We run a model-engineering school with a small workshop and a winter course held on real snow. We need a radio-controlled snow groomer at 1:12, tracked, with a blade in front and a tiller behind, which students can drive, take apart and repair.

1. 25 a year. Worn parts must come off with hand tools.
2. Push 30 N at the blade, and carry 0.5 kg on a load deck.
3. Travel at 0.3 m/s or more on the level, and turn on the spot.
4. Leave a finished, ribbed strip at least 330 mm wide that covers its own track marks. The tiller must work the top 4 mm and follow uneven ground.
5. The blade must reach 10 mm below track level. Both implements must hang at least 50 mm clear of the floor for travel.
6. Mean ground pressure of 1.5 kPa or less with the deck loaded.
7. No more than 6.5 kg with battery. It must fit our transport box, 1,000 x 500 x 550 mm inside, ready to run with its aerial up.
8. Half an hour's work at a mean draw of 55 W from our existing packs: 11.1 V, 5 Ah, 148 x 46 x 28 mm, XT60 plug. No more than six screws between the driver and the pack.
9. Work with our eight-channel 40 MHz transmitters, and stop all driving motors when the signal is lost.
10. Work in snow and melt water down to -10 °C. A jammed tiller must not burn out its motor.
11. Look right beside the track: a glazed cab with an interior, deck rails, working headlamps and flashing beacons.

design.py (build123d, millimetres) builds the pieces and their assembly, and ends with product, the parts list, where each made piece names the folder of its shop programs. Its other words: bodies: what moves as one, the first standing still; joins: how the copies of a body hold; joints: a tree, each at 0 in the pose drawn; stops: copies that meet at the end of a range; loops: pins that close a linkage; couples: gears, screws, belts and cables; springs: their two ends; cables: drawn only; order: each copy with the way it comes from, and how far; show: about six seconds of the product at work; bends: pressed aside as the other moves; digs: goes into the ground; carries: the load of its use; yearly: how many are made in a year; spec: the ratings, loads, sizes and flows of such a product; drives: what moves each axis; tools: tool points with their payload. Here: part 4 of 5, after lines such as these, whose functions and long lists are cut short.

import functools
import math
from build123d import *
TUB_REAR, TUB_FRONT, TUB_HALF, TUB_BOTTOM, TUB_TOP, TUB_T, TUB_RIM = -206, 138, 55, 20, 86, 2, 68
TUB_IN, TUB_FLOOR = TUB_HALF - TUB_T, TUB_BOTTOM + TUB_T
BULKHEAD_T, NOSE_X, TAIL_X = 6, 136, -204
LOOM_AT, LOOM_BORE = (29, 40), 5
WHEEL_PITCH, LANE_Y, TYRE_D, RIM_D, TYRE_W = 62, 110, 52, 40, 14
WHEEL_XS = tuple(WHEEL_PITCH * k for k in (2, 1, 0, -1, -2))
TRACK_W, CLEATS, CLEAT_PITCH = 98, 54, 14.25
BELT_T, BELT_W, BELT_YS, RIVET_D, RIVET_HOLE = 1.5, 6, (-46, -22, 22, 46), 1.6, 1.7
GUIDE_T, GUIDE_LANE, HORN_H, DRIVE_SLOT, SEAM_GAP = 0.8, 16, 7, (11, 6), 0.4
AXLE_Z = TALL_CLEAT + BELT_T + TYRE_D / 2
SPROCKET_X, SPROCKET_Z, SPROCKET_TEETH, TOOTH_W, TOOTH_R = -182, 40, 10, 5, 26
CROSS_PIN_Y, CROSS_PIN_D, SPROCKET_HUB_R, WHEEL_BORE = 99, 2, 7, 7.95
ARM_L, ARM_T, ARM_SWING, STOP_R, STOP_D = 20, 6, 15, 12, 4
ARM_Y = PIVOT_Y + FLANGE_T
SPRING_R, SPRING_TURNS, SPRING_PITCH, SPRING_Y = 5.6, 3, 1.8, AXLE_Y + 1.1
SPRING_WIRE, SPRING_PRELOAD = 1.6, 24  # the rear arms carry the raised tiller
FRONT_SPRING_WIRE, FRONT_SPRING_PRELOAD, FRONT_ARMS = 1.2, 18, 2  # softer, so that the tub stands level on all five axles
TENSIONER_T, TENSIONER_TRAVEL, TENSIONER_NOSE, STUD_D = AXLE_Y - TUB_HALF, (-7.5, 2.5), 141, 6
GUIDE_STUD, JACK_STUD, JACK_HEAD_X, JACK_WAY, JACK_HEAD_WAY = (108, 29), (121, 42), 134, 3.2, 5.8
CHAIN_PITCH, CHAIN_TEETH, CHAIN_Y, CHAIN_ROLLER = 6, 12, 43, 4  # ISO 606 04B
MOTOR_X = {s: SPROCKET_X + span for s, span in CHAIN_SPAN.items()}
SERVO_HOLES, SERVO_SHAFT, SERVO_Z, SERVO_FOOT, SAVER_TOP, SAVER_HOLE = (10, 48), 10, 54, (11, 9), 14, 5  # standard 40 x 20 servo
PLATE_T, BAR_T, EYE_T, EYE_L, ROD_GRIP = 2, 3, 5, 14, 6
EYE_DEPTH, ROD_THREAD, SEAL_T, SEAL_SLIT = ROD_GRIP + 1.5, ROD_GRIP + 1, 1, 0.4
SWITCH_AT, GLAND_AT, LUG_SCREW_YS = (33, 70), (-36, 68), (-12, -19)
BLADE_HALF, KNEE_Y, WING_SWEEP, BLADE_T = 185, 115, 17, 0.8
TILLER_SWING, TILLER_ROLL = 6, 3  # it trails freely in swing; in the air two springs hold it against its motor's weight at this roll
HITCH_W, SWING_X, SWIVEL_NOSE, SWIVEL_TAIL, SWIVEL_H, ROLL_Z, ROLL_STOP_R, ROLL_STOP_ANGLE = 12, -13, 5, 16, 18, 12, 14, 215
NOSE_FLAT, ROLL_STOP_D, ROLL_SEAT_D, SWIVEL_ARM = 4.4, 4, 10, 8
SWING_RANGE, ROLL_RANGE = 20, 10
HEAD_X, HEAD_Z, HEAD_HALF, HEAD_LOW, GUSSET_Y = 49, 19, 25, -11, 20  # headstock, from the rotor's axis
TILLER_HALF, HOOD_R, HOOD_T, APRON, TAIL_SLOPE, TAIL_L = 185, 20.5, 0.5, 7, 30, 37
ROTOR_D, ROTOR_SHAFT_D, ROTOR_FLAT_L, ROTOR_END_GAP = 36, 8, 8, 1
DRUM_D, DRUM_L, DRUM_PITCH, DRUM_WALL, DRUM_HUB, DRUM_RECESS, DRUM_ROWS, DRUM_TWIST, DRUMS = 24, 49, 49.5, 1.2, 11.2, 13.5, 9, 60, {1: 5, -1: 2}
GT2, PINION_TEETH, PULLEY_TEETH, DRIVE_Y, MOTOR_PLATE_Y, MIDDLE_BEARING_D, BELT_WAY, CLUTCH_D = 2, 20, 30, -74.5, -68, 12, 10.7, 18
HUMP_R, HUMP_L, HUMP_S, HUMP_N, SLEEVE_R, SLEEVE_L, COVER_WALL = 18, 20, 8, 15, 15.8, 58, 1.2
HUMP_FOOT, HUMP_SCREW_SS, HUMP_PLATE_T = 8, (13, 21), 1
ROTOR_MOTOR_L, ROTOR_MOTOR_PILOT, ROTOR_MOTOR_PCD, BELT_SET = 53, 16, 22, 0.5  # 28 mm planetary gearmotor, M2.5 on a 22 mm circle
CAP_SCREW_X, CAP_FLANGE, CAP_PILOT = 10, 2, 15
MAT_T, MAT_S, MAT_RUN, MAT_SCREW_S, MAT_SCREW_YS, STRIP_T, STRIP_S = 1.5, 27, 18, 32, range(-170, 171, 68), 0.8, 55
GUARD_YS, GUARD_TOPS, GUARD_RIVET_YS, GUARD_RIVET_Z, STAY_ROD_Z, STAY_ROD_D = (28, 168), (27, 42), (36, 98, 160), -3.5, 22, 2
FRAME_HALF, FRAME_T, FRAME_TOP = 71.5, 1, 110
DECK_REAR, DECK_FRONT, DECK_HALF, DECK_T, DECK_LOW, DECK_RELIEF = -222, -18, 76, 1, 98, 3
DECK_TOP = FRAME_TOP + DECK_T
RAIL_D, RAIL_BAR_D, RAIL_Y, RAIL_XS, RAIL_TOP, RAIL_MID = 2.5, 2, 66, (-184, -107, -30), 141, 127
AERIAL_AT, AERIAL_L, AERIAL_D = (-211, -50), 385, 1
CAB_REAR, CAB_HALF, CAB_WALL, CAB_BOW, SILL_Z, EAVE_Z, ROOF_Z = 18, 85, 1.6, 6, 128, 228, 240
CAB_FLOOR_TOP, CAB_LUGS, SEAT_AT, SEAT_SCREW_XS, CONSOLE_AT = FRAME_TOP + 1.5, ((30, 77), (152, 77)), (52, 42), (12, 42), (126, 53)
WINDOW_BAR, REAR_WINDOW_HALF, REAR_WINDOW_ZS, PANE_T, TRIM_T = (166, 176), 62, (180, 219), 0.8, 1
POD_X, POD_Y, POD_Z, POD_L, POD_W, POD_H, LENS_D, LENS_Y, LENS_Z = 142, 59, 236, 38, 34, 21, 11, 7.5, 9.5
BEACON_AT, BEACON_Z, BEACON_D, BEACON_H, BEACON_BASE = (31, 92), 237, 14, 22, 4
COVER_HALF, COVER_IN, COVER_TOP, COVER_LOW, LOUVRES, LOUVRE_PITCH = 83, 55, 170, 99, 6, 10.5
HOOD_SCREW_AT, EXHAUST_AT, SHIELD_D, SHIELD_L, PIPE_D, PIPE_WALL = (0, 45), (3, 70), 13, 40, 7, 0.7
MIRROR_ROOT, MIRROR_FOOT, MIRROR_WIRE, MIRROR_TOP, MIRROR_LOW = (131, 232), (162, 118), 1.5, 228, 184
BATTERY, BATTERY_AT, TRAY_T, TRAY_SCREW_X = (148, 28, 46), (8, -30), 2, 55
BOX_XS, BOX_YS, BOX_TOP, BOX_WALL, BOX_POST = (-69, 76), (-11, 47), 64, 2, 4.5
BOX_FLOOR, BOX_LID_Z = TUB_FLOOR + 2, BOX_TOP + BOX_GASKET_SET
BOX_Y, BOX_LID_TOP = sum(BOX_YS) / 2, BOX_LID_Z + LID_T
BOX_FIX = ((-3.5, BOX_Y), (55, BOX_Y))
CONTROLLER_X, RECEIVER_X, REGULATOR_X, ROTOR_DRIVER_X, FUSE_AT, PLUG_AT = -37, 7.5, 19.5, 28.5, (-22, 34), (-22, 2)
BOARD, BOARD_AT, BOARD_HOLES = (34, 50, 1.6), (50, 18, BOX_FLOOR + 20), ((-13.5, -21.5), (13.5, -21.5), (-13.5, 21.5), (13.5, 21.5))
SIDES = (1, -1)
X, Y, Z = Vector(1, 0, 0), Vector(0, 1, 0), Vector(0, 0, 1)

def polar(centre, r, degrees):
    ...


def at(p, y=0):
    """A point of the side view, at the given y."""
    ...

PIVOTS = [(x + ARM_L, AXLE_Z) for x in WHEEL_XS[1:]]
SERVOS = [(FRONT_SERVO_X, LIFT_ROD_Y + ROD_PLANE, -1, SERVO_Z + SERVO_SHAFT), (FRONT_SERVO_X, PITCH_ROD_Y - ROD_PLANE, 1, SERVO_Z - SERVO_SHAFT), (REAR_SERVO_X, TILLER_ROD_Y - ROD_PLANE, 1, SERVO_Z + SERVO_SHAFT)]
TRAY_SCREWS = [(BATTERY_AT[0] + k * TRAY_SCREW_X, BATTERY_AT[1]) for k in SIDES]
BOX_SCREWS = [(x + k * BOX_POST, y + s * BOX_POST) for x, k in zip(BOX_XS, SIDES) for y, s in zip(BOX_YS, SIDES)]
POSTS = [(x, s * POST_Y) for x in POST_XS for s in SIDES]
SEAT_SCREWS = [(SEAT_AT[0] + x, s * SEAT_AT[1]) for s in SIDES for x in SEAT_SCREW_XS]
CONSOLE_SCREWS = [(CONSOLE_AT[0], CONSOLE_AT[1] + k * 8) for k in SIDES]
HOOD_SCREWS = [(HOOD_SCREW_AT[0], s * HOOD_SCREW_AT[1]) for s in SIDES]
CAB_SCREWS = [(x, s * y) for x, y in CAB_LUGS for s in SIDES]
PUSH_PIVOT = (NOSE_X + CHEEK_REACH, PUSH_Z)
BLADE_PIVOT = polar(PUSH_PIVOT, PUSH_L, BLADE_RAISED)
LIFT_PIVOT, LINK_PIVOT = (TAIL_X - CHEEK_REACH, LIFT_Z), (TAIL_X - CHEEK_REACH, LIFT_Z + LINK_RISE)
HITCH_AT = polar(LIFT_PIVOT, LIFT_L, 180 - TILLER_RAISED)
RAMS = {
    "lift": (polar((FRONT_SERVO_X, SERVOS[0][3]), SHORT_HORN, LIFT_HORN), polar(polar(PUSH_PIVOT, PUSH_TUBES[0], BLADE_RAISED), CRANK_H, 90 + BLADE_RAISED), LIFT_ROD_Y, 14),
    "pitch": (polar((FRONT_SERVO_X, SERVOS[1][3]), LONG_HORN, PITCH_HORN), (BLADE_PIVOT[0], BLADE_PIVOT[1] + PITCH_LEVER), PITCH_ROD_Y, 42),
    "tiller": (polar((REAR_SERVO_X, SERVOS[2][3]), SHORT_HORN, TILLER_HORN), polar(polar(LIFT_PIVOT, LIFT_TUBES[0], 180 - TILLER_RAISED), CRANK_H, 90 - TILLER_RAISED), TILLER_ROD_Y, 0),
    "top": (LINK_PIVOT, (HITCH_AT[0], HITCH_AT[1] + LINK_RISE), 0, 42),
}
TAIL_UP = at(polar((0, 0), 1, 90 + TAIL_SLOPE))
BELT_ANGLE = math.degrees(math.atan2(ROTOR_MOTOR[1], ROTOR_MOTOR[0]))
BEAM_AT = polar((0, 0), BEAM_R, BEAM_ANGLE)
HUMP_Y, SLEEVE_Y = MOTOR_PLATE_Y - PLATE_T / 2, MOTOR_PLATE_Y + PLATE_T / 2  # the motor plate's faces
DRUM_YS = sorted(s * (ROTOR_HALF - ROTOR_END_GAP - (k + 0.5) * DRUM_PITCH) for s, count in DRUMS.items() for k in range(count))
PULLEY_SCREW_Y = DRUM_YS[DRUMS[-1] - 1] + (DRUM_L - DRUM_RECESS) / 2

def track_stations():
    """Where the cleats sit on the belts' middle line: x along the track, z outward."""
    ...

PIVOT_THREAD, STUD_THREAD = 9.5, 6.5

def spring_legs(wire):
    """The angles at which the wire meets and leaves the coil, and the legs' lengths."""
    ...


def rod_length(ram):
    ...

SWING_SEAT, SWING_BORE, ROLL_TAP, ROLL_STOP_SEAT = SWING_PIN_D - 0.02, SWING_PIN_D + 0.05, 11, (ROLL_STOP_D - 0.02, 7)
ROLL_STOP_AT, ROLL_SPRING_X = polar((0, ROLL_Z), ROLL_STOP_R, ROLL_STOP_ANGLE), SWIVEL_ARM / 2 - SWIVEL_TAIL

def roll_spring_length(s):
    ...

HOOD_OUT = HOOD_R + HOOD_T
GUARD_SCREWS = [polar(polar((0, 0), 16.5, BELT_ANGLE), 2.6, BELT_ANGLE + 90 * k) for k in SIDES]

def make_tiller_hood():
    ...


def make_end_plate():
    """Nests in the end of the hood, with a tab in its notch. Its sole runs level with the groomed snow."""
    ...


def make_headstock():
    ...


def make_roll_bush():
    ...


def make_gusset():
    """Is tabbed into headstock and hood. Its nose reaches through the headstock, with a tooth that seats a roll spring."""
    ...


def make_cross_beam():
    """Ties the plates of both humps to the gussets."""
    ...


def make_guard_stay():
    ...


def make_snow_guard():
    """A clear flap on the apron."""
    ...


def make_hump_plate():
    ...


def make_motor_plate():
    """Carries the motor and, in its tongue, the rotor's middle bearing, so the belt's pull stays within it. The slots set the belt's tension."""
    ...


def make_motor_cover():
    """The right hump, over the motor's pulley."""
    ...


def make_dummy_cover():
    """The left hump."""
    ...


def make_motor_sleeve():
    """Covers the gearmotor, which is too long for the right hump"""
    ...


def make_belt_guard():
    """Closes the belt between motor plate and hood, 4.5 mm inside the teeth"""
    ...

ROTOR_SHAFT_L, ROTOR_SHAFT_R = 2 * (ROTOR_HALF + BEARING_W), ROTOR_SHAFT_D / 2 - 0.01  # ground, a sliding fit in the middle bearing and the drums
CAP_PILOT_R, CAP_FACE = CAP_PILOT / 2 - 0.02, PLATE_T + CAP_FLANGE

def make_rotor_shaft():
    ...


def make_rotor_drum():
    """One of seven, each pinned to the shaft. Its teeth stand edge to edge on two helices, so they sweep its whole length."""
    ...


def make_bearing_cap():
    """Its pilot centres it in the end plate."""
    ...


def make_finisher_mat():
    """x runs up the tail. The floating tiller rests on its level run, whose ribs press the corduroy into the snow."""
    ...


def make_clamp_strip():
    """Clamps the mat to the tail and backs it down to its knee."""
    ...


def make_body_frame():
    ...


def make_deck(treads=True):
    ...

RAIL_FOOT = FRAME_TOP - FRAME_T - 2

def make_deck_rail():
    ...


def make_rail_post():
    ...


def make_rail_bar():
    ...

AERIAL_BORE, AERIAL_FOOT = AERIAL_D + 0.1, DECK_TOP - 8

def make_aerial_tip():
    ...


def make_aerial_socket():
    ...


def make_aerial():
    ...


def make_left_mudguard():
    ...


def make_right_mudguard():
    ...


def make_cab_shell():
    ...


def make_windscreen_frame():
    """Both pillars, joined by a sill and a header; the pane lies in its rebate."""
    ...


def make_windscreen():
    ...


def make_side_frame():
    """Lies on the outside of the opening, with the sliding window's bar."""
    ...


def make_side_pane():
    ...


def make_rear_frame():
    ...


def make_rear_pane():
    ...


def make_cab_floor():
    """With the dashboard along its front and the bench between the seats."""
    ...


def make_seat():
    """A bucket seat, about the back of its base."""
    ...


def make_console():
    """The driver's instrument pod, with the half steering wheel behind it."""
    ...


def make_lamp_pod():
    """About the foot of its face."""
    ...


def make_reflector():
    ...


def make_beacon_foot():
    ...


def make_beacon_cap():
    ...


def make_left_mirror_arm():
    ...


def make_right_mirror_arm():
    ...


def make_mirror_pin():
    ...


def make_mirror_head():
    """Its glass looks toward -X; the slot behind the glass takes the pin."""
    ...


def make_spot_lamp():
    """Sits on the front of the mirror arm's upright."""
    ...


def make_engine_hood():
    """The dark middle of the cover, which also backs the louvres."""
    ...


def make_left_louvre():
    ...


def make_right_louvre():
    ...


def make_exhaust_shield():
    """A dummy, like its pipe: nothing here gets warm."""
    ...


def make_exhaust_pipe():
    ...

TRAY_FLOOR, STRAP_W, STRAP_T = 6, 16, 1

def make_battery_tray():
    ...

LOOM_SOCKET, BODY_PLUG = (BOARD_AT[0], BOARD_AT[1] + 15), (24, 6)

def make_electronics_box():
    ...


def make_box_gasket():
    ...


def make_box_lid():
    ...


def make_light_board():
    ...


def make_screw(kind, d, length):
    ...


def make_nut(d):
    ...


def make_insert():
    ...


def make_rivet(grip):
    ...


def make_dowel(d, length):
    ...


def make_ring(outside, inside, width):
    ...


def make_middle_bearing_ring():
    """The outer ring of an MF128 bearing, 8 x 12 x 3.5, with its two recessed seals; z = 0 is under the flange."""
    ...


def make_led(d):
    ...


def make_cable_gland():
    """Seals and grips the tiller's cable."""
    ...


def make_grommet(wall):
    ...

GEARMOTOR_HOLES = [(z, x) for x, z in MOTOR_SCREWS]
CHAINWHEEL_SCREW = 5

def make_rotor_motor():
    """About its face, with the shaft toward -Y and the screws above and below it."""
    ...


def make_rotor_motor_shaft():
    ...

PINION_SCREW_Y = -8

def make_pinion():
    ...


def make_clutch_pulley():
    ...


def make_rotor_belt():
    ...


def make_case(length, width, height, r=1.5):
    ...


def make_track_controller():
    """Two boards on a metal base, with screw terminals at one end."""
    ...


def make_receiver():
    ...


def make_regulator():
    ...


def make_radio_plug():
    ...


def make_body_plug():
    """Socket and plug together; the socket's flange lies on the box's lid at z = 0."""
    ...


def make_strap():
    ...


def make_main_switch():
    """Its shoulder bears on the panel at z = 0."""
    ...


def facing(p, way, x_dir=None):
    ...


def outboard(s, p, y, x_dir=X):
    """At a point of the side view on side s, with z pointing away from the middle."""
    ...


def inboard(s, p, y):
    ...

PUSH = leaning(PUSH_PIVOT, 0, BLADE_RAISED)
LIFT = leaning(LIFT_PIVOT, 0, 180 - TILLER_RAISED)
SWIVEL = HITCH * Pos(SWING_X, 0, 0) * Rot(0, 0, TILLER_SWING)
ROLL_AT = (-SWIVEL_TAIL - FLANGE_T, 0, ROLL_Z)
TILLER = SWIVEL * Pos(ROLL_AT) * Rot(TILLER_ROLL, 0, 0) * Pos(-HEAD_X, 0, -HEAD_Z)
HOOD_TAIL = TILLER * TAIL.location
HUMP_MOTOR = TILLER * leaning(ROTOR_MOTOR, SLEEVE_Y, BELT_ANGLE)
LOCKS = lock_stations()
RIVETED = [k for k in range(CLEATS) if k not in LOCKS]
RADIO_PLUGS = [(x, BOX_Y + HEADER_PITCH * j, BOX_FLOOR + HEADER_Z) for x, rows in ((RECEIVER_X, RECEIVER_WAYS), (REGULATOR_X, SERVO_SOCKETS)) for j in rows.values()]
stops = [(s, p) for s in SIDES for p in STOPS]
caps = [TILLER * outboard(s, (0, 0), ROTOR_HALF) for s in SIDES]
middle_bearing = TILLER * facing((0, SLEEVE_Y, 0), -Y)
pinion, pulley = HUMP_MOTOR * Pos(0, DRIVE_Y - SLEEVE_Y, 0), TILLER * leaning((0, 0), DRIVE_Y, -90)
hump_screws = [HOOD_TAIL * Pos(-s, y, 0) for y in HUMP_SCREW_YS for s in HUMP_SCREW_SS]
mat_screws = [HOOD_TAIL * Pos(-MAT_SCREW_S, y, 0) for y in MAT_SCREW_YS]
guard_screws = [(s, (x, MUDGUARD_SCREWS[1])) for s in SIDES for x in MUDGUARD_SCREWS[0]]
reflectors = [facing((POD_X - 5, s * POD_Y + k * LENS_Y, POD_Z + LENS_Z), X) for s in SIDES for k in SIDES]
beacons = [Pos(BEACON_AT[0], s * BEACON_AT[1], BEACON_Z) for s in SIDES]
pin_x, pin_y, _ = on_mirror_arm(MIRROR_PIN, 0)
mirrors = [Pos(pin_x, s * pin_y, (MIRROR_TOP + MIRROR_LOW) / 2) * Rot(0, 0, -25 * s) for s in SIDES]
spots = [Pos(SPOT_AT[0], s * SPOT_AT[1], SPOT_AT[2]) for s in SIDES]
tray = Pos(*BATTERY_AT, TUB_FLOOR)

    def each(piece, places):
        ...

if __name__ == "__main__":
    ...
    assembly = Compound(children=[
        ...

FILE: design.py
        TILLER * Pos(HEAD_X, 0, 0) * make_headstock(),  # Headstock-1
        TILLER * facing((HEAD_X, 0, HEAD_Z), -X) * make_roll_bush(),  # Roll bush-1
        *each(make_gusset(), (TILLER * Pos(0, s * GUSSET_Y, 0) for s in SIDES)),  # Gusset
        TILLER * make_tiller_hood(),  # Tiller hood-1
        *each(make_end_plate(), (TILLER * Pos(0, s * (TILLER_HALF - PLATE_T / 2), 0) for s in SIDES)),  # End plate
        TILLER * Pos(at(BEAM_AT)) * make_cross_beam(),  # Cross beam-1
        TILLER * facing((HOOD_OUT - 1, -GUARD_YS[1] - 4, STAY_ROD_Z), Y) * make_guard_stay(),  # Guard stay-1
        *each(make_snow_guard(), (TILLER * Pos(HOOD_OUT + PANE_T / 2, 0, 0) * Rot(0, 0, turn) for turn in (0, 180))),  # Snow guard
        *each(make_rivet(PANE_T + HOOD_T), (TILLER * facing((HOOD_OUT + PANE_T, s * y, GUARD_RIVET_Z), X) for s in SIDES for y in GUARD_RIVET_YS)),  # Guard rivet
        TILLER * Pos(0, MOTOR_PLATE_Y, 0) * make_motor_plate(),  # Motor plate-1
        TILLER * Pos(0, -HUMP_Y - HUMP_PLATE_T / 2, 0) * make_hump_plate(),  # Hump plate-1
        middle_bearing * make_middle_bearing_ring(),  # Middle bearing outer-1
        middle_bearing * Pos(0, 0, -0.8) * make_ring(9.2, ROTOR_SHAFT_D, 3.5),  # Middle bearing inner-1
        HUMP_MOTOR * make_rotor_motor(),  # Rotor motor-1
        HUMP_MOTOR * make_rotor_motor_shaft(),  # Rotor motor shaft-1
        *each(make_screw("ISO7380", 2.5, 5), (HUMP_MOTOR * facing((0, -PLATE_T, k * ROTOR_MOTOR_PCD / 2), -Y) for k in SIDES)),  # Rotor motor screw
        pinion * make_pinion(),  # Pinion-1
        pulley * make_clutch_pulley(),  # Clutch pulley-1
        TILLER * Pos(0, DRIVE_Y, 0) * make_rotor_belt(),  # Rotor belt-1
        TILLER * make_belt_guard(),  # Belt guard-1
        *each(make_screw("ISO7045", 2, 14), (TILLER * facing(at(p, HUMP_Y - BELT_WAY - COVER_WALL), -Y) for p in GUARD_SCREWS)),  # Belt guard screw
        TILLER * make_motor_cover(),  # Motor cover-1
        TILLER * make_dummy_cover(),  # Dummy cover-1
        TILLER * make_motor_sleeve(),  # Motor sleeve-1
        *each(make_screw("ISO7045", 2, 6), (*(place * Pos(0, 0, 2) for place in hump_screws), *(place * Pos(0, 0, MAT_T + STRIP_T) for place in mat_screws))),  # Hood screw
        *each(make_nut(2), (place * facing((0, 0, -HOOD_T), -Z) for place in hump_screws + mat_screws)),  # Hood nut
        TILLER * facing((0, -ROTOR_SHAFT_L / 2, 0), Y, -Z) * make_rotor_shaft(),  # Rotor shaft-1
        *each(make_rotor_drum(), (TILLER * Pos(0, y, 0) for y in DRUM_YS)),  # Rotor drum
        *each(make_dowel(CROSS_PIN_D, DRUM_D), (TILLER * Pos(0, y, -DRUM_D / 2) for y in DRUM_YS)),  # Drum pin
        *each(make_bearing_cap(), caps),  # Bearing cap
        *each(make_screw("ISO7045", 2, 4), (place * Pos(k * CAP_SCREW_X, 0, CAP_FACE) for place in caps for k in SIDES)),  # Cap screw
        HOOD_TAIL * make_finisher_mat(),  # Finisher mat-1
        HOOD_TAIL * Pos(0, 0, MAT_T) * make_clamp_strip(),  # Clamp strip-1

        Pos() * make_body_frame(),  # Body frame-1
        Pos(*LOOM_AT, FRAME_TOP - FRAME_T) * make_grommet(FRAME_T),  # Frame grommet-1
        Pos() * make_deck(),  # Deck-1
        *each(make_screw("ISO7380", 3, 8), (Pos(*p, DECK_TOP) for p in POSTS[:4])),  # Deck screw
        *each(make_deck_rail(), (Pos(0, s * RAIL_Y, 0) for s in SIDES)),  # Deck rail
        *each(make_rail_post(), (Pos(RAIL_XS[1], s * RAIL_Y, RAIL_FOOT) for s in SIDES)),  # Rail post
        *each(make_rail_bar(), (facing((x + RAIL_D / 2, s * RAIL_Y, RAIL_MID), X) for s in SIDES for x in RAIL_XS[:2])),  # Rail bar
        Pos(*AERIAL_AT, DECK_TOP) * make_aerial_socket(),  # Aerial socket-1
        facing((*AERIAL_AT, FRAME_TOP), -Z) * make_nut(4),  # Aerial nut-1
        Pos(*AERIAL_AT, AERIAL_FOOT) * make_aerial(),  # Aerial-1
        Pos(*AERIAL_AT, AERIAL_FOOT + AERIAL_L) * make_aerial_tip(),  # Aerial tip-1
        Pos() * make_left_mudguard(),  # Left mudguard-1
        Pos() * make_right_mudguard(),  # Right mudguard-1
        *each(make_screw("ISO7045", 2, 5), (outboard(s, p, FRAME_HALF + DECK_T) for s, p in guard_screws)),  # Mudguard screw
        *each(make_nut(2), (inboard(s, p, FRAME_HALF - FRAME_T) for s, p in guard_screws)),  # Mudguard nut
        Pos() * make_engine_hood(),  # Engine hood-1
        Pos() * make_left_louvre(),  # Left louvre-1
        Pos() * make_right_louvre(),  # Right louvre-1
        Pos(*EXHAUST_AT, COVER_TOP) * make_exhaust_shield(),  # Exhaust shield-1
        Pos(*EXHAUST_AT, COVER_TOP + SHIELD_L - 10) * make_exhaust_pipe(),  # Exhaust pipe-1
        Pos() * make_cab_floor(),  # Cab floor-1
        *each(make_seat(), (Pos(SEAT_AT[0], s * SEAT_AT[1], CAB_FLOOR_TOP) for s in SIDES)),  # Seat
        Pos(*CONSOLE_AT, CAB_FLOOR_TOP) * make_console(),  # Console-1
        *each(make_screw("TAPPING", 2.9, 9.5), (*(facing((*p, FRAME_TOP - FRAME_T), -Z) for p in SEAT_SCREWS + CONSOLE_SCREWS + HOOD_SCREWS), *(facing((*p, FRAME_TOP), -Z) for p in CAB_SCREWS))),  # Body screw
        Pos() * make_cab_shell(),  # Cab shell-1
        Pos() * make_windscreen_frame(),  # Windscreen frame-1
        Pos() * make_windscreen(),  # Windscreen-1
        *each(make_side_frame(), (Pos(0, s * (CAB_HALF + TRIM_T / 2), 0) for s in SIDES)),  # Side frame
        *each(make_side_pane(), (Pos(0, s * (CAB_HALF - PANE_T / 2), 0) for s in SIDES)),  # Side pane
        Pos(CAB_REAR, 0, 0) * make_rear_frame(),  # Rear frame-1
        Pos(CAB_REAR, 0, 0) * make_rear_pane(),  # Rear pane-1
        *each(make_lamp_pod(), (Pos(POD_X, s * POD_Y, POD_Z) for s in SIDES)),  # Lamp pod
        *each(make_reflector(), reflectors),  # Reflector
        *each(make_led(5), (place * Pos(0, 0, -1) for place in reflectors)),  # Roof lamp
        *each(make_beacon_foot(), beacons),  # Beacon foot
        *each(make_led(5), (place * Pos(0, 0, BEACON_BASE + 2) for place in beacons)),  # Beacon lamp
        *each(make_beacon_cap(), (place * Pos(0, 0, BEACON_BASE) for place in beacons)),  # Beacon cap
        Pos() * make_left_mirror_arm(),  # Left mirror arm-1
        Pos() * make_right_mirror_arm(),  # Right mirror arm-1
        *each(make_mirror_pin(), (Pos(pin_x, s * pin_y, MIRROR_LOW + MIRROR_WIRE / 2) for s in SIDES)),  # Mirror pin
        *each(make_mirror_head(), mirrors),  # Mirror head
        *each(make_case(11, 26, 0.7, 0.5), (place * facing((-1.5, 0, 0), -X, Y) for place in mirrors)),  # Mirror glass
        *each(make_spot_lamp(), spots),  # Spot lamp
        *each(make_led(3), (place * facing((6, 0, 0), X, Y) for place in spots)),  # Spot bulb

        tray * make_battery_tray(),  # Battery tray-1
        tray * Pos(0, 0, TRAY_FLOOR) * make_case(*BATTERY, 3),  # Battery-1
        tray * make_strap(),  # Battery strap-1
        *each(make_insert(), (facing((*p, TUB_FLOOR), -Z) for p in (*TRAY_SCREWS, *BOX_FIX))),  # Insert
        Pos() * make_electronics_box(),  # Electronics box-1
        Pos(0, 0, BOX_TOP) * make_box_gasket(),  # Box gasket-1
        Pos(0, 0, BOX_LID_Z) * make_box_lid(),  # Box lid-1
        *each(make_screw("TAPPING", 2.9, 9.5), (Pos(*p, BOX_LID_TOP) for p in BOX_SCREWS)),  # Box screw
        Pos(CONTROLLER_X, BOX_Y, BOX_FLOOR) * make_track_controller(),  # Track controller-1
        Pos(RECEIVER_X, BOX_Y, BOX_FLOOR) * make_receiver(),  # Receiver-1
        Pos(REGULATOR_X, BOX_Y, BOX_FLOOR) * make_regulator(),  # Regulator-1
        *each(make_radio_plug(), map(Pos, RADIO_PLUGS)),  # Radio plug
        Pos(ROTOR_DRIVER_X, BOX_Y, BOX_FLOOR) * make_case(7, 34, 22),  # Rotor controller-1
        Pos(BOARD_AT) * make_light_board(),  # Light board-1
        *each(make_screw("TAPPING", 2.2, 6.5), (Pos(BOARD_AT) * Pos(*p, BOARD[2]) for p in BOARD_HOLES)),  # Board screw
        Pos(*FUSE_AT, BOX_LID_TOP) * make_case(30, 14, 16),  # Fuse holder-1
        Pos(*PLUG_AT, BOX_LID_TOP) * make_case(24, 16, 8),  # Battery plug-1
        Pos(*LOOM_SOCKET, BOX_LID_TOP) * make_body_plug(),  # Body plug-1
        facing((TAIL_X + BULKHEAD_T, *SWITCH_AT), -X, -Y) * make_main_switch(),  # Main switch-1
        facing((TAIL_X, *SWITCH_AT), -X, Y) * make_nut(12),  # Switch nut-1
        facing((TAIL_X, *GLAND_AT), -X, Z) * make_cable_gland(),  # Cable gland-1
    ])


# ---------------------------------------------------------------- product

def copies(name, numbers):
    """Copies of a piece by their numbers; a plain count means the first so many."""
    return [f"{name}-{k}" for k in (range(1, numbers + 1) if isinstance(numbers, int) else numbers)]


def point(place, p=(0, 0, 0)):
    return [round(v, 4) for v in (place * Pos(p)).position]


def way(place, d):
    return [round(v, 6) for v in (place * Pos(d)).position - place.position]


def thread(d, start, end, male=False, pitch=None):
    return {"male": male, "d": d, "pitch": pitch or {2: 0.4, 2.5: 0.45, 3: 0.5, 4: 0.7}[d], "from": list(start), "to": list(end)}


RED, BLACK, GREY, BLUE = "#d8200f paint", "black paint", "dark grey paint", "#27408b paint"
# Brass is half hard, and stays so under soft solder; the 303 bar is cold drawn.
SHEET, BAR, BRASS, STAINLESS, TURNED_STEEL = "aluminium 5052-H32", "aluminium 6061-T6", "brass C260", "stainless steel 304", "stainless steel 303"
ANODISED, RUBBER = "black anodised", "black rubber"
# The belting's ply carries the track's pull and keeps the cleats' pitch; it lies on the pitch line
TRACK_BELTS = ["Belt", "Lane belt", "Lock strap"]
BELTING = f"conveyor belting EP 100/1, {BELT_T} thick: one polyester-warp ply between equal black EPDM covers, 100 N/mm at break, 6 N/mm or more at 1% stretch"
MADE = [
    (SHEET, ANODISED, ["Tub", "Pivot bracket", "Link lug", "Wheel guide", "Clamp strip"]),
    (SHEET, "aluminium", ["Motor bracket", "Servo bracket", "Deck"]),
    (SHEET, GREY, ["Body frame"]),
    (SHEET, RED, ["Left mudguard", "Right mudguard"]),
    (BAR, ANODISED, ["Front bulkhead", "Rear bulkhead", "Pivot plate", "Swing arm", "Tensioner block", "Bearing housing", "Hitch block", "Swivel", "Rod eye", "Short barrel", "Long barrel"]),
    (BAR, "aluminium", ["Cross member", "Body post", "Housing spacer", "Bearing spacer", "Reflector", "Exhaust shield"]),
    (BAR, RED, ["Bearing cap"]),
    ("aluminium 6063-T6", ANODISED, ["Tall cleat", "Low cleat"]),
    (TURNED_STEEL, "stainless steel", ["Pivot stud", "Stop pin", "Tensioner stud", "Jack stud", "Drive shaft", "Link pin", "Pivot pin", "Top pin", "Hitch pin"]),
    ("aluminium 7075-T6", "aluminium", ["Wheel axle", "Rotor shaft", "Lift horn", "Pitch horn"]),
    (STAINLESS, "stainless steel", ["Lift rod", "Pitch rod", "Tiller rod", "Top rod", "Exhaust pipe"]),
    (STAINLESS, "stainless steel", ["Left roll spring", "Right roll spring"]),  # spring-hard wire
    ("stainless spring steel 301", "stainless steel", ["Left arm spring", "Right arm spring"]),
    ("stainless spring steel 301", RED, ["Aerial"]),
    ("phosphor bronze", "bronze", ["Arm bush", "Roll bush"]),
    (BRASS, BLACK, ["Push bar", "Cross tube", "Short tube", "Spine tube", "Crank lug", "Float lug", "Frame brace", "Mouldboard", "Left wing", "Right wing", "Snow screen", "Pivot rib", "Knee rib", "Wing stay",
                    "Stringer", "Lift bar", "Deck rail", "Rail post", "Rail bar", "Guard stay"]),
    (STAINLESS, BLACK, ["Left mirror arm", "Right mirror arm", "Mirror pin"]),  # hard-drawn wire
    (BRASS, RED, ["Headstock", "Gusset", "Tiller hood", "End plate", "Motor plate", "Hump plate", "Cross beam"]),
    ("acetal (POM)", "#e6e4dc plastic", ["Wheel rim", "Drive sprocket"]),
    ("acetal (POM)", "grey plastic", ["Hub cap"]),
    ("ABS", "red plastic", ["Aerial socket", "Aerial tip"]),
    ("ABS", "silver paint", ["Beacon foot"]),
    ("acrylic", "#f09010 plastic", ["Beacon cap"]),
    ("fabric", RUBBER, TRACK_BELTS),  # EPDM-covered polyester belting EP 100/1, listed by its ply
    ("rubber EPDM", RUBBER, ["Road wheel tyre", "Front seal", "Rear seal"]),
    ("rubber EPDM", "#4a4a2c rubber", ["Finisher mat"]),
    ("foam", "black foam", ["Gasket", "Box gasket"]),
    ("ABS", "black plastic", ["Lid", "Lid pad", "Box lid", "Side frame", "Rear frame"]),
    ("PC", "clear", ["Windscreen", "Side pane", "Rear pane", "Snow guard"]),
    ("PA12", RED, ["Cab shell", "Lamp pod", "Left louvre", "Right louvre", "Motor cover", "Dummy cover", "Motor sleeve", "Belt guard"]),
    ("PA12", BLACK, ["Windscreen frame", "Console", "Mirror head", "Spot lamp"]),
    ("PA12", GREY, ["Engine hood"]),
    ("PA12", BLUE, ["Cab floor", "Seat"]),
    ("PA12", "dark grey plastic", ["Battery tray", "Electronics box", "Rotor drum"]),
    ("FR4", "green plastic", ["Light board"]),
    ("stainless spring steel 301", "stainless steel", ["Left front spring", "Right front spring"]),
]
STANDARD = {
    "ISO7380 M3x8": ["Bulkhead screw", "Cross member screw", "Housing screw", "Servo screw", "Bracket screw", "Deck screw"], "ISO7380 M3x6": ["Motor screw", "Floor screw"],
    "ISO7380 M2.5x5": ["Rotor motor screw"], "ISO7045 M2x4": ["Cap screw"], "ISO7045 M2x5": ["Horn screw", "Mudguard screw"], "ISO7045 M2x6": ["Hood screw"], "ISO7045 M2x14": ["Belt guard screw"],
    "ISO4762 M3x16": ["Jack screw"], "ISO4762 M1.6x6": ["Lock screw"], "ISO4026 M3x4": ["Set screw"], "TAPPING 2.9x9.5": ["Body screw", "Box screw"], "TAPPING 2.2x6.5": ["Board screw"],
    "ISO4032 M4": ["Pivot nut", "Tensioner nut", "Aerial nut"], "ISO4032 M3": ["Stop nut", "Axle nut", "Servo nut"], "ISO4032 M2": ["Hood nut", "Mudguard nut"], "ISO4032 M1.6": ["Lock nut"],
    "CLINCH M3": ["Clinch nut"], "INSERT M3x4": ["Insert"], "ISO7089 M6": ["Stud washer"], "DIN6799 4": ["Stud clip"], "DIN6799 2.3": ["Pin clip"],
    "ISO2338 2x14": ["Cross pin"], "ISO2338 2x24": ["Drum pin"], "ISO2338 4x12": ["Roll stop", "Spring peg"], "ISO2338 4x32": ["Swing pin"], "BEARING 686": ["Shaft bearing inner", "Shaft bearing outer"],
    "RIVET 1.6x3.1": ["Guide rivet", "Belt rivet"], "RIVET 1.6x1.3": ["Guard rivet"], "GLAND M12": ["Cable gland"], "LED 5": ["Roof lamp", "Beacon lamp"], "LED 3": ["Spot bulb"],
}
GEARMOTOR = "brushed motor 37 mm, 12 V, 7000 rpm, geared 40:1, 0.5 N m rated, 1.5 N m peak, 1.8 A rated, 5 A stall, with suppression capacitors"

SERVO = "waterproof digital servo 40 x 20, 6 V, travel programmable to 180 degrees, metal gears 300:1, potentiometer, 1.4 N m continuous, 3.4 N m and 2.1 A stall, with a spring saver that gives at 2.2 N m"
ROTOR_DRIVE = "brushed motor 28 mm, 12 V, 6000 rpm and 0.03 N m at 2.2 A, geared 4:1, 0.11 N m rated, 0.4 N m stall, with suppression capacitors"
WHEEL_BEARING, MIDDLE_BEARING = "flanged ball bearing SMF84-2RS, stainless, 4 x 8 x 3", "flanged ball bearing SMF128-2RS, stainless, 8 x 12 x 3.5"
UNITS = {  # what it is, material, finish, grams, threads
    "Gearmotor": (GEARMOTOR, "steel", "zinc steel", 215, [thread(3, (*p, 0), (*p, -5)) for p in GEARMOTOR_HOLES]),
    "Gearmotor shaft": (GEARMOTOR, "steel", "steel", 7, []),
    "Chainwheel": ("chainwheel ISO 04B, 12 teeth, 6 mm bore, hub 16 x 10", "steel", "blackened steel", 17, [thread(3, (3, 0, CHAINWHEEL_SCREW), (8, 0, CHAINWHEEL_SCREW))]),
    "Left chain": ("roller chain ISO 04B, 6 mm pitch, 252 mm long", "steel", "blackened steel", 27, []),
    "Right chain": ("roller chain ISO 04B, 6 mm pitch, 156 mm long", "steel", "blackened steel", 17, []),
    "Wheel bearing inner": (WHEEL_BEARING, "stainless steel", "stainless steel", 0.2, []),
    "Wheel bearing outer": (WHEEL_BEARING, "stainless steel", "stainless steel", 0.5, []),
    "Middle bearing inner": (MIDDLE_BEARING, "stainless steel", "stainless steel", 0.4, []),
    "Middle bearing outer": (MIDDLE_BEARING, "stainless steel", "stainless steel", 0.7, []),
    "Shaft seal": ("lip seal 6 x 13 x 4, NBR", "rubber NBR", RUBBER, 0.5, []),
    "Servo": (SERVO, "plastic", "black plastic", 62, []),
    "Servo saver": (SERVO, "steel", "aluminium", 6, [thread(2, (k * SAVER_HOLE, SAVER_TOP, 0), (k * SAVER_HOLE, SAVER_TOP - 4, 0)) for k in SIDES]),
    "Rotor motor": (ROTOR_DRIVE, "steel", "zinc steel", 105, [thread(2.5, (0, 0, k * ROTOR_MOTOR_PCD / 2), (0, 4, k * ROTOR_MOTOR_PCD / 2)) for k in SIDES]),
    "Rotor motor shaft": (ROTOR_DRIVE, "steel", "steel", 6, []),
    "Pinion": ("timing pulley GT2, 20 teeth, flanged, 6 mm bore", "aluminium", "aluminium", 5, [thread(3, (3, PINION_SCREW_Y, 0), (8, PINION_SCREW_Y, 0))]),
    "Clutch pulley": ("timing pulley GT2, 30 teeth, on a friction hub that slips at 0.3 N m", "aluminium", "aluminium", 16, [thread(3, (4, PULLEY_SCREW_Y - DRIVE_Y, 0), (9, PULLEY_SCREW_Y - DRIVE_Y, 0))]),
    "Rotor belt": ("timing belt GT2, 62 teeth, 6 wide", "rubber", RUBBER, 1, []),
    "Battery": ("lithium polymer battery 3S, 11.1 V, 5 Ah, with protection and balancing board and thermistor", "plastic", "blue plastic", 400, []),
    "Battery strap": ("hook and loop strap, 16 mm", "fabric", "black fabric", 3, []),
    "Track controller": ("dual track motor controller 6.5-24 V, 2 x 10 A, with a 3 A slow fuse in each output, mixer, brake, fail-safe and low-voltage cut-off", "FR4", "green plastic", 70, []),
    "Receiver": ("radio receiver 40 MHz, 8 channels, 6 V", "plastic", "black plastic", 18, []),
    "Regulator": ("step-down regulator 12 V to 6 V, 10 A, with three servo sockets", "plastic", "blue plastic", 22, []),
    "Radio plug": ("three-pin radio plug, 2.54 mm", "plastic", "black plastic", 0.3, []),
    "Rotor controller": ("brushed motor controller 12 V, 10 A, with an overload cut-off set to 3 A for 2 s, a 3 A slow fuse in its output and fail-safe", "plastic", "red plastic", 10, []),
    "Fuse holder": ("blade fuse holder with 15 A fuse", "plastic", "black plastic", 9, []),
    "Battery plug": ("keyed battery connector XT60, plug and socket", "plastic", "yellow plastic", 7, []),
    "Body plug": ("keyed ten-way connector, sealed panel socket and plug", "plastic", "black plastic", 4, []),
    "Main switch": ("sealed toggle switch 12 V 25 A, M12 bush", "plastic", "chrome", 18, [thread(12, (0, 0, 0), (0, 0, 10), True, 0.75)]),
    "Switch nut": ("panel nut M12 x 0.75", "brass", "chrome", 1, [thread(12, (0, 0, 0), (0, 0, 2), False, 0.75)]),
    "Lid grommet": ("rubber grommet for an 8 mm hole in 2 mm", "rubber", RUBBER, 0.4, []),
    "Frame grommet": ("rubber grommet for an 8 mm hole in 1 mm", "rubber", RUBBER, 0.3, []),
    "Cable tie": ("cable tie 2.5 mm", "PA6", "black plastic", 0.1, []),
    "Mirror glass": ("mirror glass 11 x 26 x 0.7", "glass", "chrome", 0.5, []),
}
pieces = {name: {"folder": name.lower().replace(" ", "_"), "material": material, "finish": finish} for material, finish, names in MADE for name in names}
pieces |= {name: {"bought": size, "material": "stainless steel", "finish": "stainless steel"} for size, names in STANDARD.items() for name in names}
pieces |= {name: {"bought": what, "material": material, "finish": finish, "grams": grams} | ({"threads": threads} if threads else {}) for name, (what, material, finish, grams, threads) in UNITS.items()}
for name in TRACK_BELTS:
    pieces[name]["stock"] = BELTING
pieces["Lock screw"]["finish"] = "blackened steel"
for name in ("Guide rivet", "Belt rivet", "Guard rivet"):
    pieces[name] |= {"material": "aluminium", "finish": ANODISED}
for name in ("Roof lamp", "Beacon lamp", "Spot bulb"):
    pieces[name] |= {"material": "plastic", "finish": "white plastic"}
pieces["Cable gland"] |= {"material": "PA6", "finish": "black plastic"}
pieces["Insert"] |= {"material": "brass", "finish": "brass"}
for name in ("Left arm spring", "Right arm spring", "Left front spring", "Right front spring"):
    pieces[name]["flexible"] = True
for name, threads in {
    "Wheel axle": [thread(4, (0, 0, -5.5), (0, 0, -1.2), True)], "Pivot stud": [thread(4, (0, 0, -PIVOT_THREAD), (0, 0, -1.2), True)],
    "Swing arm": [thread(4, (-ARM_L, -ARM_T / 2, 0), (-ARM_L, ARM_T / 2, 0))], "Swivel": [thread(4, (-SWIVEL_TAIL, 0, ROLL_Z), (ROLL_TAP - 1 - SWIVEL_TAIL, 0, ROLL_Z))],
    "Tensioner block": [thread(4, (WHEEL_XS[0], 0, AXLE_Z), (WHEEL_XS[0], TENSIONER_T, AXLE_Z))], "Rod eye": [thread(3, (EYE_L, 0, 0), (EYE_L - EYE_DEPTH, 0, 0))],
    **{f"{ram.title()} rod": [thread(3, (0, 0, z), (0, 0, z + ROD_GRIP), True) for z in (0, rod_length(ram) - ROD_GRIP)] for ram in RAMS},
}.items():
    pieces[name]["threads"] = threads

bodies, joints, joins, stops, couples, loops, springs, drives, order = {"frame": ["Tub-1"]}, [], [], [], [], [], [], [], []


def hinge(name, on, moves, parts, where, axis=(0, 1, 0), **more):
    bodies[moves] = parts
    joints.append({"name": name, "type": "hinge", "on": on, "moves": moves, "at": list(where), "axis": list(axis), **more})


def join(kind, one, others):
    joins.extend([one, other, kind] for other in others)


def put(names, source=None, travel=30, **more):
    return {"put": [names] if isinstance(names, str) else names, **({"from": [round(v, 6) for v in source], "travel": travel} if source else {}), **more}


def group(name, steps, source, travel):
    return [{"group": name, "steps": steps}, put(f"@{name}", source, travel)]


# ---- Suspension and wheels, axle by axle; the wheels are numbered round the vehicle from the left rear
HANDS = list(enumerate(zip(SIDES, ("left", "right"))))
order += [put("Tub-1"), put(copies("Clinch nut", range(7, 13)), -Z, 5)]
join("press", "Tub-1", copies("Clinch nut", 12))
for n, (s, side) in HANDS:
    out, four = Y * s, range(4 * n + 1, 4 * n + 5)
    order += [put(copies("Clinch nut", range(3 * n + 1, 3 * n + 4)), -out, 5), put(copies("Pivot plate", four), out),
              put(copies("Pivot stud", four), out), put(copies("Pivot nut", four), -out, 8), put(copies("Stop pin", four), out), put(copies("Stop nut", four), -out, 8)]
for k, x in enumerate(WHEEL_XS):
    for n, (s, side) in HANDS:
        out, one, wheel = Y * s, n + 1, 6 + k if n else 5 - k
        rings, carrier, name = (2 * wheel - 1, 2 * wheel), f"{side} arm {k + 1}" if k else f"{side} tensioner", f"{side} wheel {k + 1}"
        spindle = [f"Wheel axle-{wheel}", f"Bearing spacer-{wheel}", f"Axle nut-{wheel}", *copies("Wheel bearing inner", rings)]
        if k:
            arm, pivot = 4 * n + k, PIVOTS[k - 1]
            spring, wire = (f"{side.title()} front spring-{k}", FRONT_SPRING_WIRE) if k <= FRONT_ARMS else (f"{side.title()} arm spring-{k - FRONT_ARMS}", SPRING_WIRE)
            hinge(carrier, "frame", carrier, [f"Swing arm-{arm}", f"Arm bush-{arm}", *spindle], at(pivot, s * ARM_Y), range=[-ARM_SWING, ARM_SWING])
            stops += [{"joint": carrier, "at": end, "between": [f"Swing arm-{arm}", f"Stop pin-{arm}"]} for end in (-ARM_SWING, ARM_SWING)]
            start, end, short, long = spring_legs(wire)
            tips = polar(polar(pivot, SPRING_R, start), short, start + 90), polar(polar(pivot, SPRING_R, end), long, end - 90)
            springs.append({"copy": spring, "from": ["frame", list(at(tips[0], s * SPRING_Y))], "to": [carrier, list(at(tips[1], s * (SPRING_Y + SPRING_PITCH * (SPRING_TURNS + (start - end) % 360 / 360))))]})
            join("press", f"Swing arm-{arm}", [f"Arm bush-{arm}"])
            order += [*group(carrier, [put(f"Swing arm-{arm}"), put(f"Arm bush-{arm}", out), put(f"Wheel axle-{wheel}", out)], out, 30), put(spring, out, 70), put(f"Stud washer-{arm}", out, 6), put(f"Stud clip-{arm}", -X, 6)]
        else:
            slider, jack, guides = f"Tensioner block-{one}", f"{side} jack screw", [f"Tensioner stud-{one}", f"Jack stud-{one}"]
            screw, where = f"Jack screw-{one}", at((JACK_HEAD_X, JACK_STUD[1]), s * (TUB_HALF + TENSIONER_T / 2))  # a nylon patch keeps it set
            hinge(carrier, "frame", carrier, [slider, *spindle], where, X, type="slide", range=list(TENSIONER_TRAVEL))
            hinge(jack, carrier, jack, [screw], where, X, range=[720 * end for end in TENSIONER_TRAVEL])
            couples.append({"follows": carrier, "drive": jack, "ratio": 0.5 / 360, "between": [guides[1], screw]})
            stops += [{"joint": carrier, "at": end, "between": [slider, guides[0]]} for end in TENSIONER_TRAVEL]
            order += [put(slider, out), put(guides[0], out), *group(jack, [put(guides[1]), put(screw, X)], out, 30), put(copies("Tensioner nut", (2 * n + 1, 2 * n + 2)), -out, 8), put(f"Wheel axle-{wheel}", out)]
        join("glue", spindle[0], bodies[carrier][:1])  # threadlocker
        hinge(name, carrier, name, [f"Wheel rim-{wheel}", f"Road wheel tyre-{wheel}", f"Hub cap-{wheel}", *copies("Wheel bearing outer", rings)], at((x, AXLE_Z), s * LANE_Y))
        couples.append({"follows": name, "drive": f"{side} sprocket", "between": [f"Road wheel tyre-{wheel}", f"Drive sprocket-{one}"], "belt": f"Lane belt-{one}"})
        join("press", f"Wheel rim-{wheel}", [f"Road wheel tyre-{wheel}", f"Hub cap-{wheel}", *copies("Wheel bearing outer", rings)])
        bearing = [[f"Wheel bearing {ring}-{number}" for ring in ("inner", "outer")] for number in rings]
        order += [*group(name, [put(f"Wheel rim-{wheel}"), put(f"Road wheel tyre-{wheel}", -out), put(bearing[0], -out, 10), put(f"Bearing spacer-{wheel}", out, 15), put(bearing[1], out, 15)], out, 20),
                  put(f"Axle nut-{wheel}", out, 10), put(f"Hub cap-{wheel}", out, 10)]

joins += [[f"{a}-{k}", f"{b}-{k}", "glue"] for a, b, count in (("Pivot nut", "Pivot stud", 8), ("Stop nut", "Stop pin", 8), ("Axle nut", "Wheel axle", 10), ("Lock nut", "Lock screw", 16), ("Set screw", "Chainwheel", 4)) for k in range(1, count + 1)]
joins += [["Set screw-5", "Clutch pulley-1", "glue"], ["Set screw-6", "Pinion-1", "glue"], ["Pivot stud-9", "Swivel-1", "glue"], *([f"Hood nut-{k}", f"Hood screw-{k}", "glue"] for k in range(7, 13))]

for n, (s, side) in HANDS:
    out, one, two = Y * s, n + 1, (2 * n + 1, 2 * n + 2)
    chainwheels, set_screws, nuts = copies("Chainwheel", two), copies("Set screw", two), copies("Clinch nut", (13 + 2 * n, 14 + 2 * n))
    hinge(f"{side} sprocket", "frame", f"{side} sprocket", [f"Drive shaft-{one}", f"Drive sprocket-{one}", f"Cross pin-{one}", chainwheels[0], set_screws[0], *copies("Shaft bearing inner", two)], at((SPROCKET_X, SPROCKET_Z), s * LANE_Y))
    hinge(f"{side} motor", "frame", f"{side} motor", [f"Gearmotor shaft-{one}", chainwheels[1], set_screws[1]], at((MOTOR_X[s], SPROCKET_Z), s * CHAIN_Y))
    couples.append({"follows": f"{side} motor", "drive": f"{side} sprocket", "between": chainwheels[::-1], "belt": f"{side.title()} chain-1"})
    drives.append({"joint": f"{side} sprocket", "by": [f"Gearmotor-{one}", f"Gearmotor shaft-{one}"], "rated": 0.5, "peak": 1.5, "speed": 1050})
    join("press", f"Drive shaft-{one}", [f"Cross pin-{one}", *copies("Shaft bearing inner", two)])
    join("press", f"Bearing housing-{one}", [f"Shaft seal-{one}", *copies("Shaft bearing outer", two)])
    join("press", f"Motor bracket-{one}", nuts)
    bearing = [[f"Shaft bearing {ring}-{number}" for ring in ("inner", "outer")] for number in two]
    # Both bearings are pressed on by their inner rings, with the shaft on the anvil; the set goes into the housing by its outer rings and their spacer
    shaft_set = [put(f"Drive shaft-{one}"), put(bearing[1], out, 40), put(f"Housing spacer-{one}", -out, 45), put(bearing[0], -out, 25)]
    order += [{"group": f"{side} shaft set", "steps": shaft_set},
              *group(f"{side} final drive", [put(f"Bearing housing-{one}"), put(f"Shaft seal-{one}", -out, 45), put(f"@{side} shaft set", -out, 70)], out, 25),
              put(copies("Housing screw", range(3 * n + 1, 3 * n + 4)), out, 12), put(f"Drive sprocket-{one}", out), put(f"Cross pin-{one}", -X, 20), put(chainwheels[0], -out, 12), put(set_screws[0], -X, 8),
              *group(f"{side} gearmotor", [put(f"Motor bracket-{one}"), put(nuts, Z, 5), put([f"Gearmotor-{one}", f"Gearmotor shaft-{one}"], -out, 20), put(copies("Motor screw", range(4 * n + 1, 4 * n + 5)), out, 10), put(chainwheels[1], out, 12), put(set_screws[1], -X, 8)], Z, 80),
              put(copies("Floor screw", two), -Z, 10), put(f"{side.title()} chain-1", in_place="wound")]

# ---- Bulkheads, servos and rams
RAM_WAYS = {ram: (at(b) - at(a)).normalized() for ram, (a, b, _, _) in RAMS.items()}
RAM_PARTS = {ram: [*copies("Rod eye", (2 * k + 1, 2 * k + 2)), f"{ram.title()} rod-1", *barrel] for k, (ram, barrel) in enumerate(zip(RAMS, (["Short barrel-1"], ["Long barrel-1"], [], ["Long barrel-2"])))}
order += [*group("nose", [put("Front bulkhead-1"), put("Pivot bracket-1", X), put(copies("Bracket screw", 2), X, 12), put("Front seal-1", X)], X, 20),
          *group("tail", [put("Rear bulkhead-1"), put(["Pivot bracket-2", "Link lug-1", "Rear seal-1"], -X), put(copies("Bracket screw", range(3, 7)), -X, 12), put("Main switch-1", X, 30), put("Switch nut-1", -X, 25), put("Cable gland-1", -X, 12)], -X, 35),
          *(put(copies("Bulkhead screw", [k + 6 * j for j in (0, 1) for k in numbers]), source, 12) for numbers, source in (((1, 2), Y), ((3, 4), -Y), ((5, 6), -Z))),
          put("Cross member-1", Z), put("Cross member screw-1", Y, 12), put("Cross member screw-2", -Y, 12)]
join("glue", "Tub-1", ["Front bulkhead-1", "Rear bulkhead-1"])  # the screws hold; silicone seals these seams and their corners
join("glue", "Front bulkhead-1", ["Front seal-1"])
join("glue", "Rear bulkhead-1", ["Rear seal-1"])
for k, (ram, horn, (x, y, faces, z)) in enumerate(zip(RAMS, ("Lift horn-1", "Pitch horn-1", "Lift horn-2"), SERVOS)):
    out, four, two, near = Y * faces, range(4 * k + 1, 4 * k + 5), (2 * k + 1, 2 * k + 2), RAM_PARTS[ram][0]
    nuts = copies("Clinch nut", (17 + 2 * k, 18 + 2 * k))
    hinge(f"{ram} servo", "frame", f"{ram} horn", [f"Servo saver-{k + 1}", horn, *copies("Horn screw", two), f"Link pin-{2 * k + 1}", f"Pin clip-{2 * k + 1}"], (x, y, z))
    hinge(f"{ram} ram", f"{ram} horn", f"{ram} ram", RAM_PARTS[ram], at(RAMS[ram][0], RAMS[ram][2]))
    join("press", f"Servo bracket-{k + 1}", nuts)
    order += [{"group": f"{ram} horn", "steps": [put(horn), put(f"Link pin-{2 * k + 1}", -out, 12)]},
              *group(f"{ram} servo", [put(f"Servo bracket-{k + 1}"), put(nuts, Z, 5), put([f"Servo-{k + 1}", f"Servo saver-{k + 1}"], out, 35), put(copies("Servo screw", four), out, 12), put(copies("Servo nut", four), -out, 5),
                                      put(f"@{ram} horn", out, 10), put(copies("Horn screw", two), out, 10), put(near, out, 10), put(f"Pin clip-{2 * k + 1}", Z, 6)], Z, 80),
              put(copies("Floor screw", (5 + 2 * k, 6 + 2 * k)), -Z, 10)]
    order += [put(name, RAM_WAYS[ram], 160) for name in (*RAM_PARTS[ram][2:], RAM_PARTS[ram][1])]
for ram, parts in RAM_PARTS.items():
    join("glue", parts[2], parts[:2] + parts[3:])  # threadlocker holds the eyes, and the barrel too

# ---- Tracks
TRACK_WAYS = {}
for k, plane in enumerate(track_stations()):
    TRACK_WAYS.setdefault(tuple(round(v, 5) for v in plane.z_dir), []).append(k)
order += [put([f"Wheel guide-{2 * (k + track) + j}" for k in places for track in (0, CLEATS) for j in (1, 2)], source, 12) for source, places in TRACK_WAYS.items()]
order += [put(copies("Lock strap", 8), -Z, 5), put([*copies("Lane belt", 2), *copies("Belt", 4)], in_place="wound")]
for source, places in TRACK_WAYS.items():
    rivets = [RIVETED.index(k) + track for k in places if k in RIVETED for track in (0, len(RIVETED))]
    order += [put([f"{'Low' if k % 2 else 'Tall'} cleat-{(k + track) // 2 + 1}" for k in places for track in (0, CLEATS)], source, 6),
              put([f"{kind} rivet-{2 * k + j}" for k in rivets for kind in ("Guide", "Belt") for j in (1, 2)], source, 6)]
order.append(put(copies("Lock screw", 16), -Z, 8))
for n, (s, k) in enumerate((s, k) for s in SIDES for k in LOCKS):
    order.append(put(copies("Lock nut", range(4 * n + 1, 4 * n + 5)), path=[[0, 0, HORN_H], [WHEEL_PITCH / 2 - track_stations()[k].origin.X, 0, 0], [0, s * TRACK_W, 0]]))

# ---- Blade; its brass pieces are soft-soldered with tin-antimony, which bears frost
PUSH_FRAME = [*copies("Push bar", 2), *copies("Cross tube", 2), "Crank lug-1", "Frame brace-1"]
BLADE_SKIN, BLADE_RIBS = ["Mouldboard-1", "Left wing-1", "Right wing-1", "Snow screen-1"], [*copies("Pivot rib", 3), *copies("Knee rib", 2)]
hinge("blade lift", "frame", "push frame", [*PUSH_FRAME, "Link pin-2", "Pin clip-2"], at(PUSH_PIVOT), (0, -1, 0), range=[-32, 13])
hinge("blade pitch", "push frame", "blade", [*BLADE_SKIN, *BLADE_RIBS, "Spine tube-1", "Stringer-1", *copies("Wing stay", 2), "Link pin-4", "Pin clip-4", *copies("Pivot pin", (3, 4)), *copies("Pin clip", (10, 11))], at(BLADE_PIVOT), (0, -1, 0), range=[-15, 37])
for bar in PUSH_FRAME[:2]:
    join("solder", bar, [*PUSH_FRAME[2:4], "Frame brace-1"])
join("solder", "Cross tube-1", ["Crank lug-1"])
join("solder", "Mouldboard-1", BLADE_SKIN[1:] + BLADE_RIBS)
join("solder", "Spine tube-1", BLADE_RIBS)
join("solder", "Stringer-1", BLADE_SKIN[:3] + BLADE_RIBS)
for k, wing in enumerate(BLADE_SKIN[1:3], 1):
    join("solder", wing, ["Snow screen-1", f"Wing stay-{k}"])
    join("solder", f"Knee rib-{k}", [f"Wing stay-{k}"])
order += [*group("push frame", [put("Push bar-1"), put(copies("Cross tube", 2), -Y), put("Crank lug-1", -Y, 50), put("Frame brace-1", -Y), put("Push bar-2", -Y)], way(PUSH, X), 40),
          put("Pivot pin-1", Y, 10), put("Pivot pin-2", -Y, 10), put("Link pin-2", Y, 10), put(copies("Pin clip", (2, 8, 9)), Z, 6),
          *group("blade", [put("Mouldboard-1"), put(BLADE_RIBS, -X), put("Spine tube-1", Y, 230), put("Stringer-1", -X, 60), put("Wing stay-1", Y, 10), put("Wing stay-2", -Y, 10),
                           put("Left wing-1", way(Rot(0, 0, -WING_SWEEP / 2), X), 10), put("Right wing-1", way(Rot(0, 0, WING_SWEEP / 2), X), 10), put("Snow screen-1", Z, 50)], X, 40),
          put("Pivot pin-3", Y, 10), put(["Pivot pin-4", "Link pin-4"], -Y, 10), put(copies("Pin clip", (4, 10, 11)), Z, 6)]

# ---- Tiller; arm and hood are soldered likewise, the motor plate with the rotor's shaft as its gauge
TX, TY, TZ, UP_TAIL, UP_BELT = (Vector(way(TILLER, d)) for d in (X, Y, Z, TAIL_UP, at(polar((0, 0), 1, BELT_ANGLE))))
REAR_ARM = [*copies("Lift bar", 2), "Cross tube-3", "Short tube-1", "Float lug-1"]
GUSSETS, HUMP_PLATES, COVERS = copies("Gusset", 2), ["Motor plate-1", "Hump plate-1"], ["Motor cover-1", "Motor sleeve-1", "Dummy cover-1"]
HOOD = ["Tiller hood-1", *copies("End plate", 2), *GUSSETS, *HUMP_PLATES, "Headstock-1", "Roll bush-1", "Guard stay-1", "Cross beam-1"]
ROTOR_DRUMS, DRUM_PINS, ROLL_SPRINGS = copies("Rotor drum", len(DRUM_YS)), copies("Drum pin", len(DRUM_YS)), ["Left roll spring-1", "Right roll spring-1"]
hinge("tiller lift", "frame", "rear arm", [*REAR_ARM, "Link pin-6", "Pin clip-6", "Cable tie-1"], at(LIFT_PIVOT), range=[-56, 3])
join("tie", "Cable tie-1", ["Lift bar-2"])
hinge("hitch", "rear arm", "hitch", ["Hitch block-1", "Swing pin-1", "Top pin-1", "Pin clip-14"], at(HITCH_AT))
bodies["rear arm"] += ["Hitch pin-1", "Pin clip-15"]
hinge("top link", "frame", "top ram", RAM_PARTS["top"], at(LINK_PIVOT))
hinge("tiller swing", "hitch", "swivel", ["Swivel-1", "Pivot stud-9", "Stud washer-9", "Stud clip-9", "Roll stop-1", *copies("Spring peg", 2), *ROLL_SPRINGS], point(SWIVEL), (0, 0, 1), range=[k * SWING_RANGE - TILLER_SWING for k in (-1, 1)], holds_by="load")
hinge("tiller roll", "swivel", "tiller", [*HOOD, *copies("Snow guard", 2), *copies("Guard rivet", 6), "Rotor motor-1", *copies("Rotor motor screw", 2), "Rotor belt-1", "Belt guard-1", *copies("Belt guard screw", 2), *COVERS,
                                          *copies("Hood screw", 12), *copies("Hood nut", 12), *copies("Bearing cap", 2), *copies("Cap screw", 4), *copies("Shaft bearing outer", (5, 6)), "Middle bearing outer-1", "Finisher mat-1", "Clamp strip-1"],
      point(SWIVEL, ROLL_AT), TX, range=[k * ROLL_RANGE - TILLER_ROLL for k in (-1, 1)])
hinge("rotor", "tiller", "rotor", ["Rotor shaft-1", *ROTOR_DRUMS, *DRUM_PINS, "Clutch pulley-1", "Set screw-5", *copies("Shaft bearing inner", (5, 6)), "Middle bearing inner-1"], point(TILLER), TY)
hinge("rotor motor", "tiller", "pinion", ["Rotor motor shaft-1", "Pinion-1", "Set screw-6"], point(HUMP_MOTOR), TY)
springs += [{"copy": spring, "from": ["swivel", point(SWIVEL, (ROLL_SPRING_X, s * GUSSET_Y, SWIVEL_ARM))], "to": ["tiller", point(SWIVEL, (ROLL_SPRING_X, s * GUSSET_Y, SWIVEL_ARM + roll_spring_length(s)))]} for spring, s in zip(ROLL_SPRINGS, SIDES)]
couples.append({"follows": "rotor motor", "drive": "rotor", "between": ["Pinion-1", "Clutch pulley-1"], "belt": "Rotor belt-1"})
stops += [{"joint": "tiller swing", "at": k * SWING_RANGE - TILLER_SWING, "between": ["Swivel-1", "Hitch block-1"]} for k in SIDES]
stops += [{"joint": "tiller roll", "at": k * ROLL_RANGE - TILLER_ROLL, "between": ["Headstock-1", "Roll stop-1"]} for k in SIDES]
loops += [{"between": [f"{ram} ram", body], "at": list(at(RAMS[ram][1], RAMS[ram][2])), "axis": [0, 1, 0]} for ram, body in zip(RAMS, ("push frame", "blade", "rear arm", "hitch"))]
drives += [{"joint": "blade lift", "by": ["Servo-1", "Servo saver-1"], "rated": 1.5, "peak": 4.4, "speed": 30},
           {"joint": "blade pitch", "by": ["Servo-2", "Servo saver-2"], "rated": 1.2, "peak": 2.5, "speed": 30, "with": "blade lift"},
           {"joint": "tiller lift", "by": ["Servo-3", "Servo saver-3"], "rated": 2.5, "peak": 4.1, "speed": 25},
           {"joint": "rotor", "by": ["Rotor motor-1", "Rotor motor shaft-1"], "rated": 0.15, "peak": 0.3, "speed": 6000}]
for bar in REAR_ARM[:2]:
    join("solder", bar, REAR_ARM[2:4])
join("solder", "Cross tube-3", ["Float lug-1"])
join("solder", "Tiller hood-1", [*copies("End plate", 2), *GUSSETS, *HUMP_PLATES])
join("solder", "Headstock-1", [*GUSSETS, "Roll bush-1"])
join("solder", "Guard stay-1", GUSSETS)
join("solder", "Cross beam-1", GUSSETS + HUMP_PLATES)
join("press", "Hitch block-1", ["Swing pin-1"])
join("press", "Swivel-1", ["Roll stop-1", *copies("Spring peg", 2)])
join("press", "Motor plate-1", ["Middle bearing outer-1"])
join("press", "Rotor shaft-1", [*DRUM_PINS, *copies("Shaft bearing inner", (5, 6))])
# The rotor's end bearings are pressed on by their inner rings, with the shaft's other end on the anvil; the caps then slide over them
order += [*group("rear arm", [put("Lift bar-1"), put(["Cross tube-3", "Short tube-1"], -Y), put("Float lug-1", -Y, 50), put("Lift bar-2", -Y)], way(LIFT, X), 40),
          put("Pivot pin-5", Y, 10), put(["Pivot pin-6", "Link pin-6"], -Y, 10), put(copies("Pin clip", (6, 12, 13)), Z, 6),
          *group("top ram", [put("Top rod-1"), put("Long barrel-2", RAM_WAYS["top"], 60), put("Rod eye-8", RAM_WAYS["top"], 10), put("Rod eye-7", -RAM_WAYS["top"], 10)], RAM_WAYS["top"], 40), put("Link pin-7", -Y, 10), put("Pin clip-7", Z, 6),
          *group("hitch", [put("Swivel-1"), put(["Pivot stud-9", "Roll stop-1"], -TX, 12), put(copies("Spring peg", 2), Z, 12), put("Hitch block-1", X), put("Swing pin-1", Z, 35)], -X, 30),
          put(["Top pin-1", "Hitch pin-1"], Y, 22), put(copies("Pin clip", (14, 15)), Z, 6),
          *group("tiller", [put("Headstock-1"), put("Roll bush-1", -TX, 10), put(GUSSETS, -TX), put("Tiller hood-1", -TX - TZ, 40), put("End plate-1", TY), put("End plate-2", -TY), put("Motor plate-1", UP_BELT, 40), put("Hump plate-1", UP_TAIL),
                            put("Cross beam-1", TY, -2 * HUMP_Y), put("Guard stay-1", TY, 2 * TILLER_HALF), put(copies("Snow guard", 2), TX, 10), put(copies("Guard rivet", 6), TX, 6), put(["Middle bearing inner-1", "Middle bearing outer-1"], TY, 8),
                            put(["Rotor motor-1", "Rotor motor shaft-1"], TY, 20), put(copies("Rotor motor screw", 2), -TY, 8), put("Pinion-1", -TY, 18), put("Set screw-6", UP_BELT, 8),
                            put(COVERS[1:], UP_TAIL, 40), put("Clutch pulley-1", -TZ, 40), put("Rotor belt-1", in_place="wound"), put("Belt guard-1", -TY, 30), put(copies("Belt guard screw", 2), -TY, 30), put(COVERS[0], UP_TAIL, 40),
                            put("Finisher mat-1", UP_TAIL, 10), put("Clamp strip-1", UP_TAIL, 10), put(copies("Hood screw", 12), UP_TAIL, 12), put(copies("Hood nut", 12), -UP_TAIL, 5),
                            put(ROTOR_DRUMS[1], path=[list(TY * -DRUM_RECESS), list(TZ * -ROTOR_D)]), *(put(drum, -TZ, 40) for drum in (ROTOR_DRUMS[0], *ROTOR_DRUMS[2:])),
                            put("Rotor shaft-1", -TY, ROTOR_SHAFT_L), put([*DRUM_PINS, "Set screw-5"], -TZ, DRUM_D),
                            *(put([f"Shaft bearing {ring}-{k}" for ring in ("inner", "outer")], TY * s, 10) for k, s in enumerate(SIDES, 5)),
                            put("Bearing cap-1", TY, 10), put("Bearing cap-2", -TY, 10), put(copies("Cap screw", 2), TY, 8), put(copies("Cap screw", (3, 4)), -TY, 8)], -TX, 30),
          put("Stud washer-9", -TX, 6), put("Stud clip-9", Z, 6), put(ROLL_SPRINGS[0], TY, 10), put(ROLL_SPRINGS[1], -TY, 10), put("Cable tie-1", in_place="tied")]

BOXED = ["Track controller-1", "Receiver-1", "Regulator-1", "Rotor controller-1"]
join("press", "Battery tray-1", copies("Insert", 2))
join("press", "Electronics box-1", copies("Insert", (3, 4)))
join("glue", "Electronics box-1", BOXED)
join("glue", "Box lid-1", ["Fuse holder-1", "Battery plug-1", "Body plug-1"])
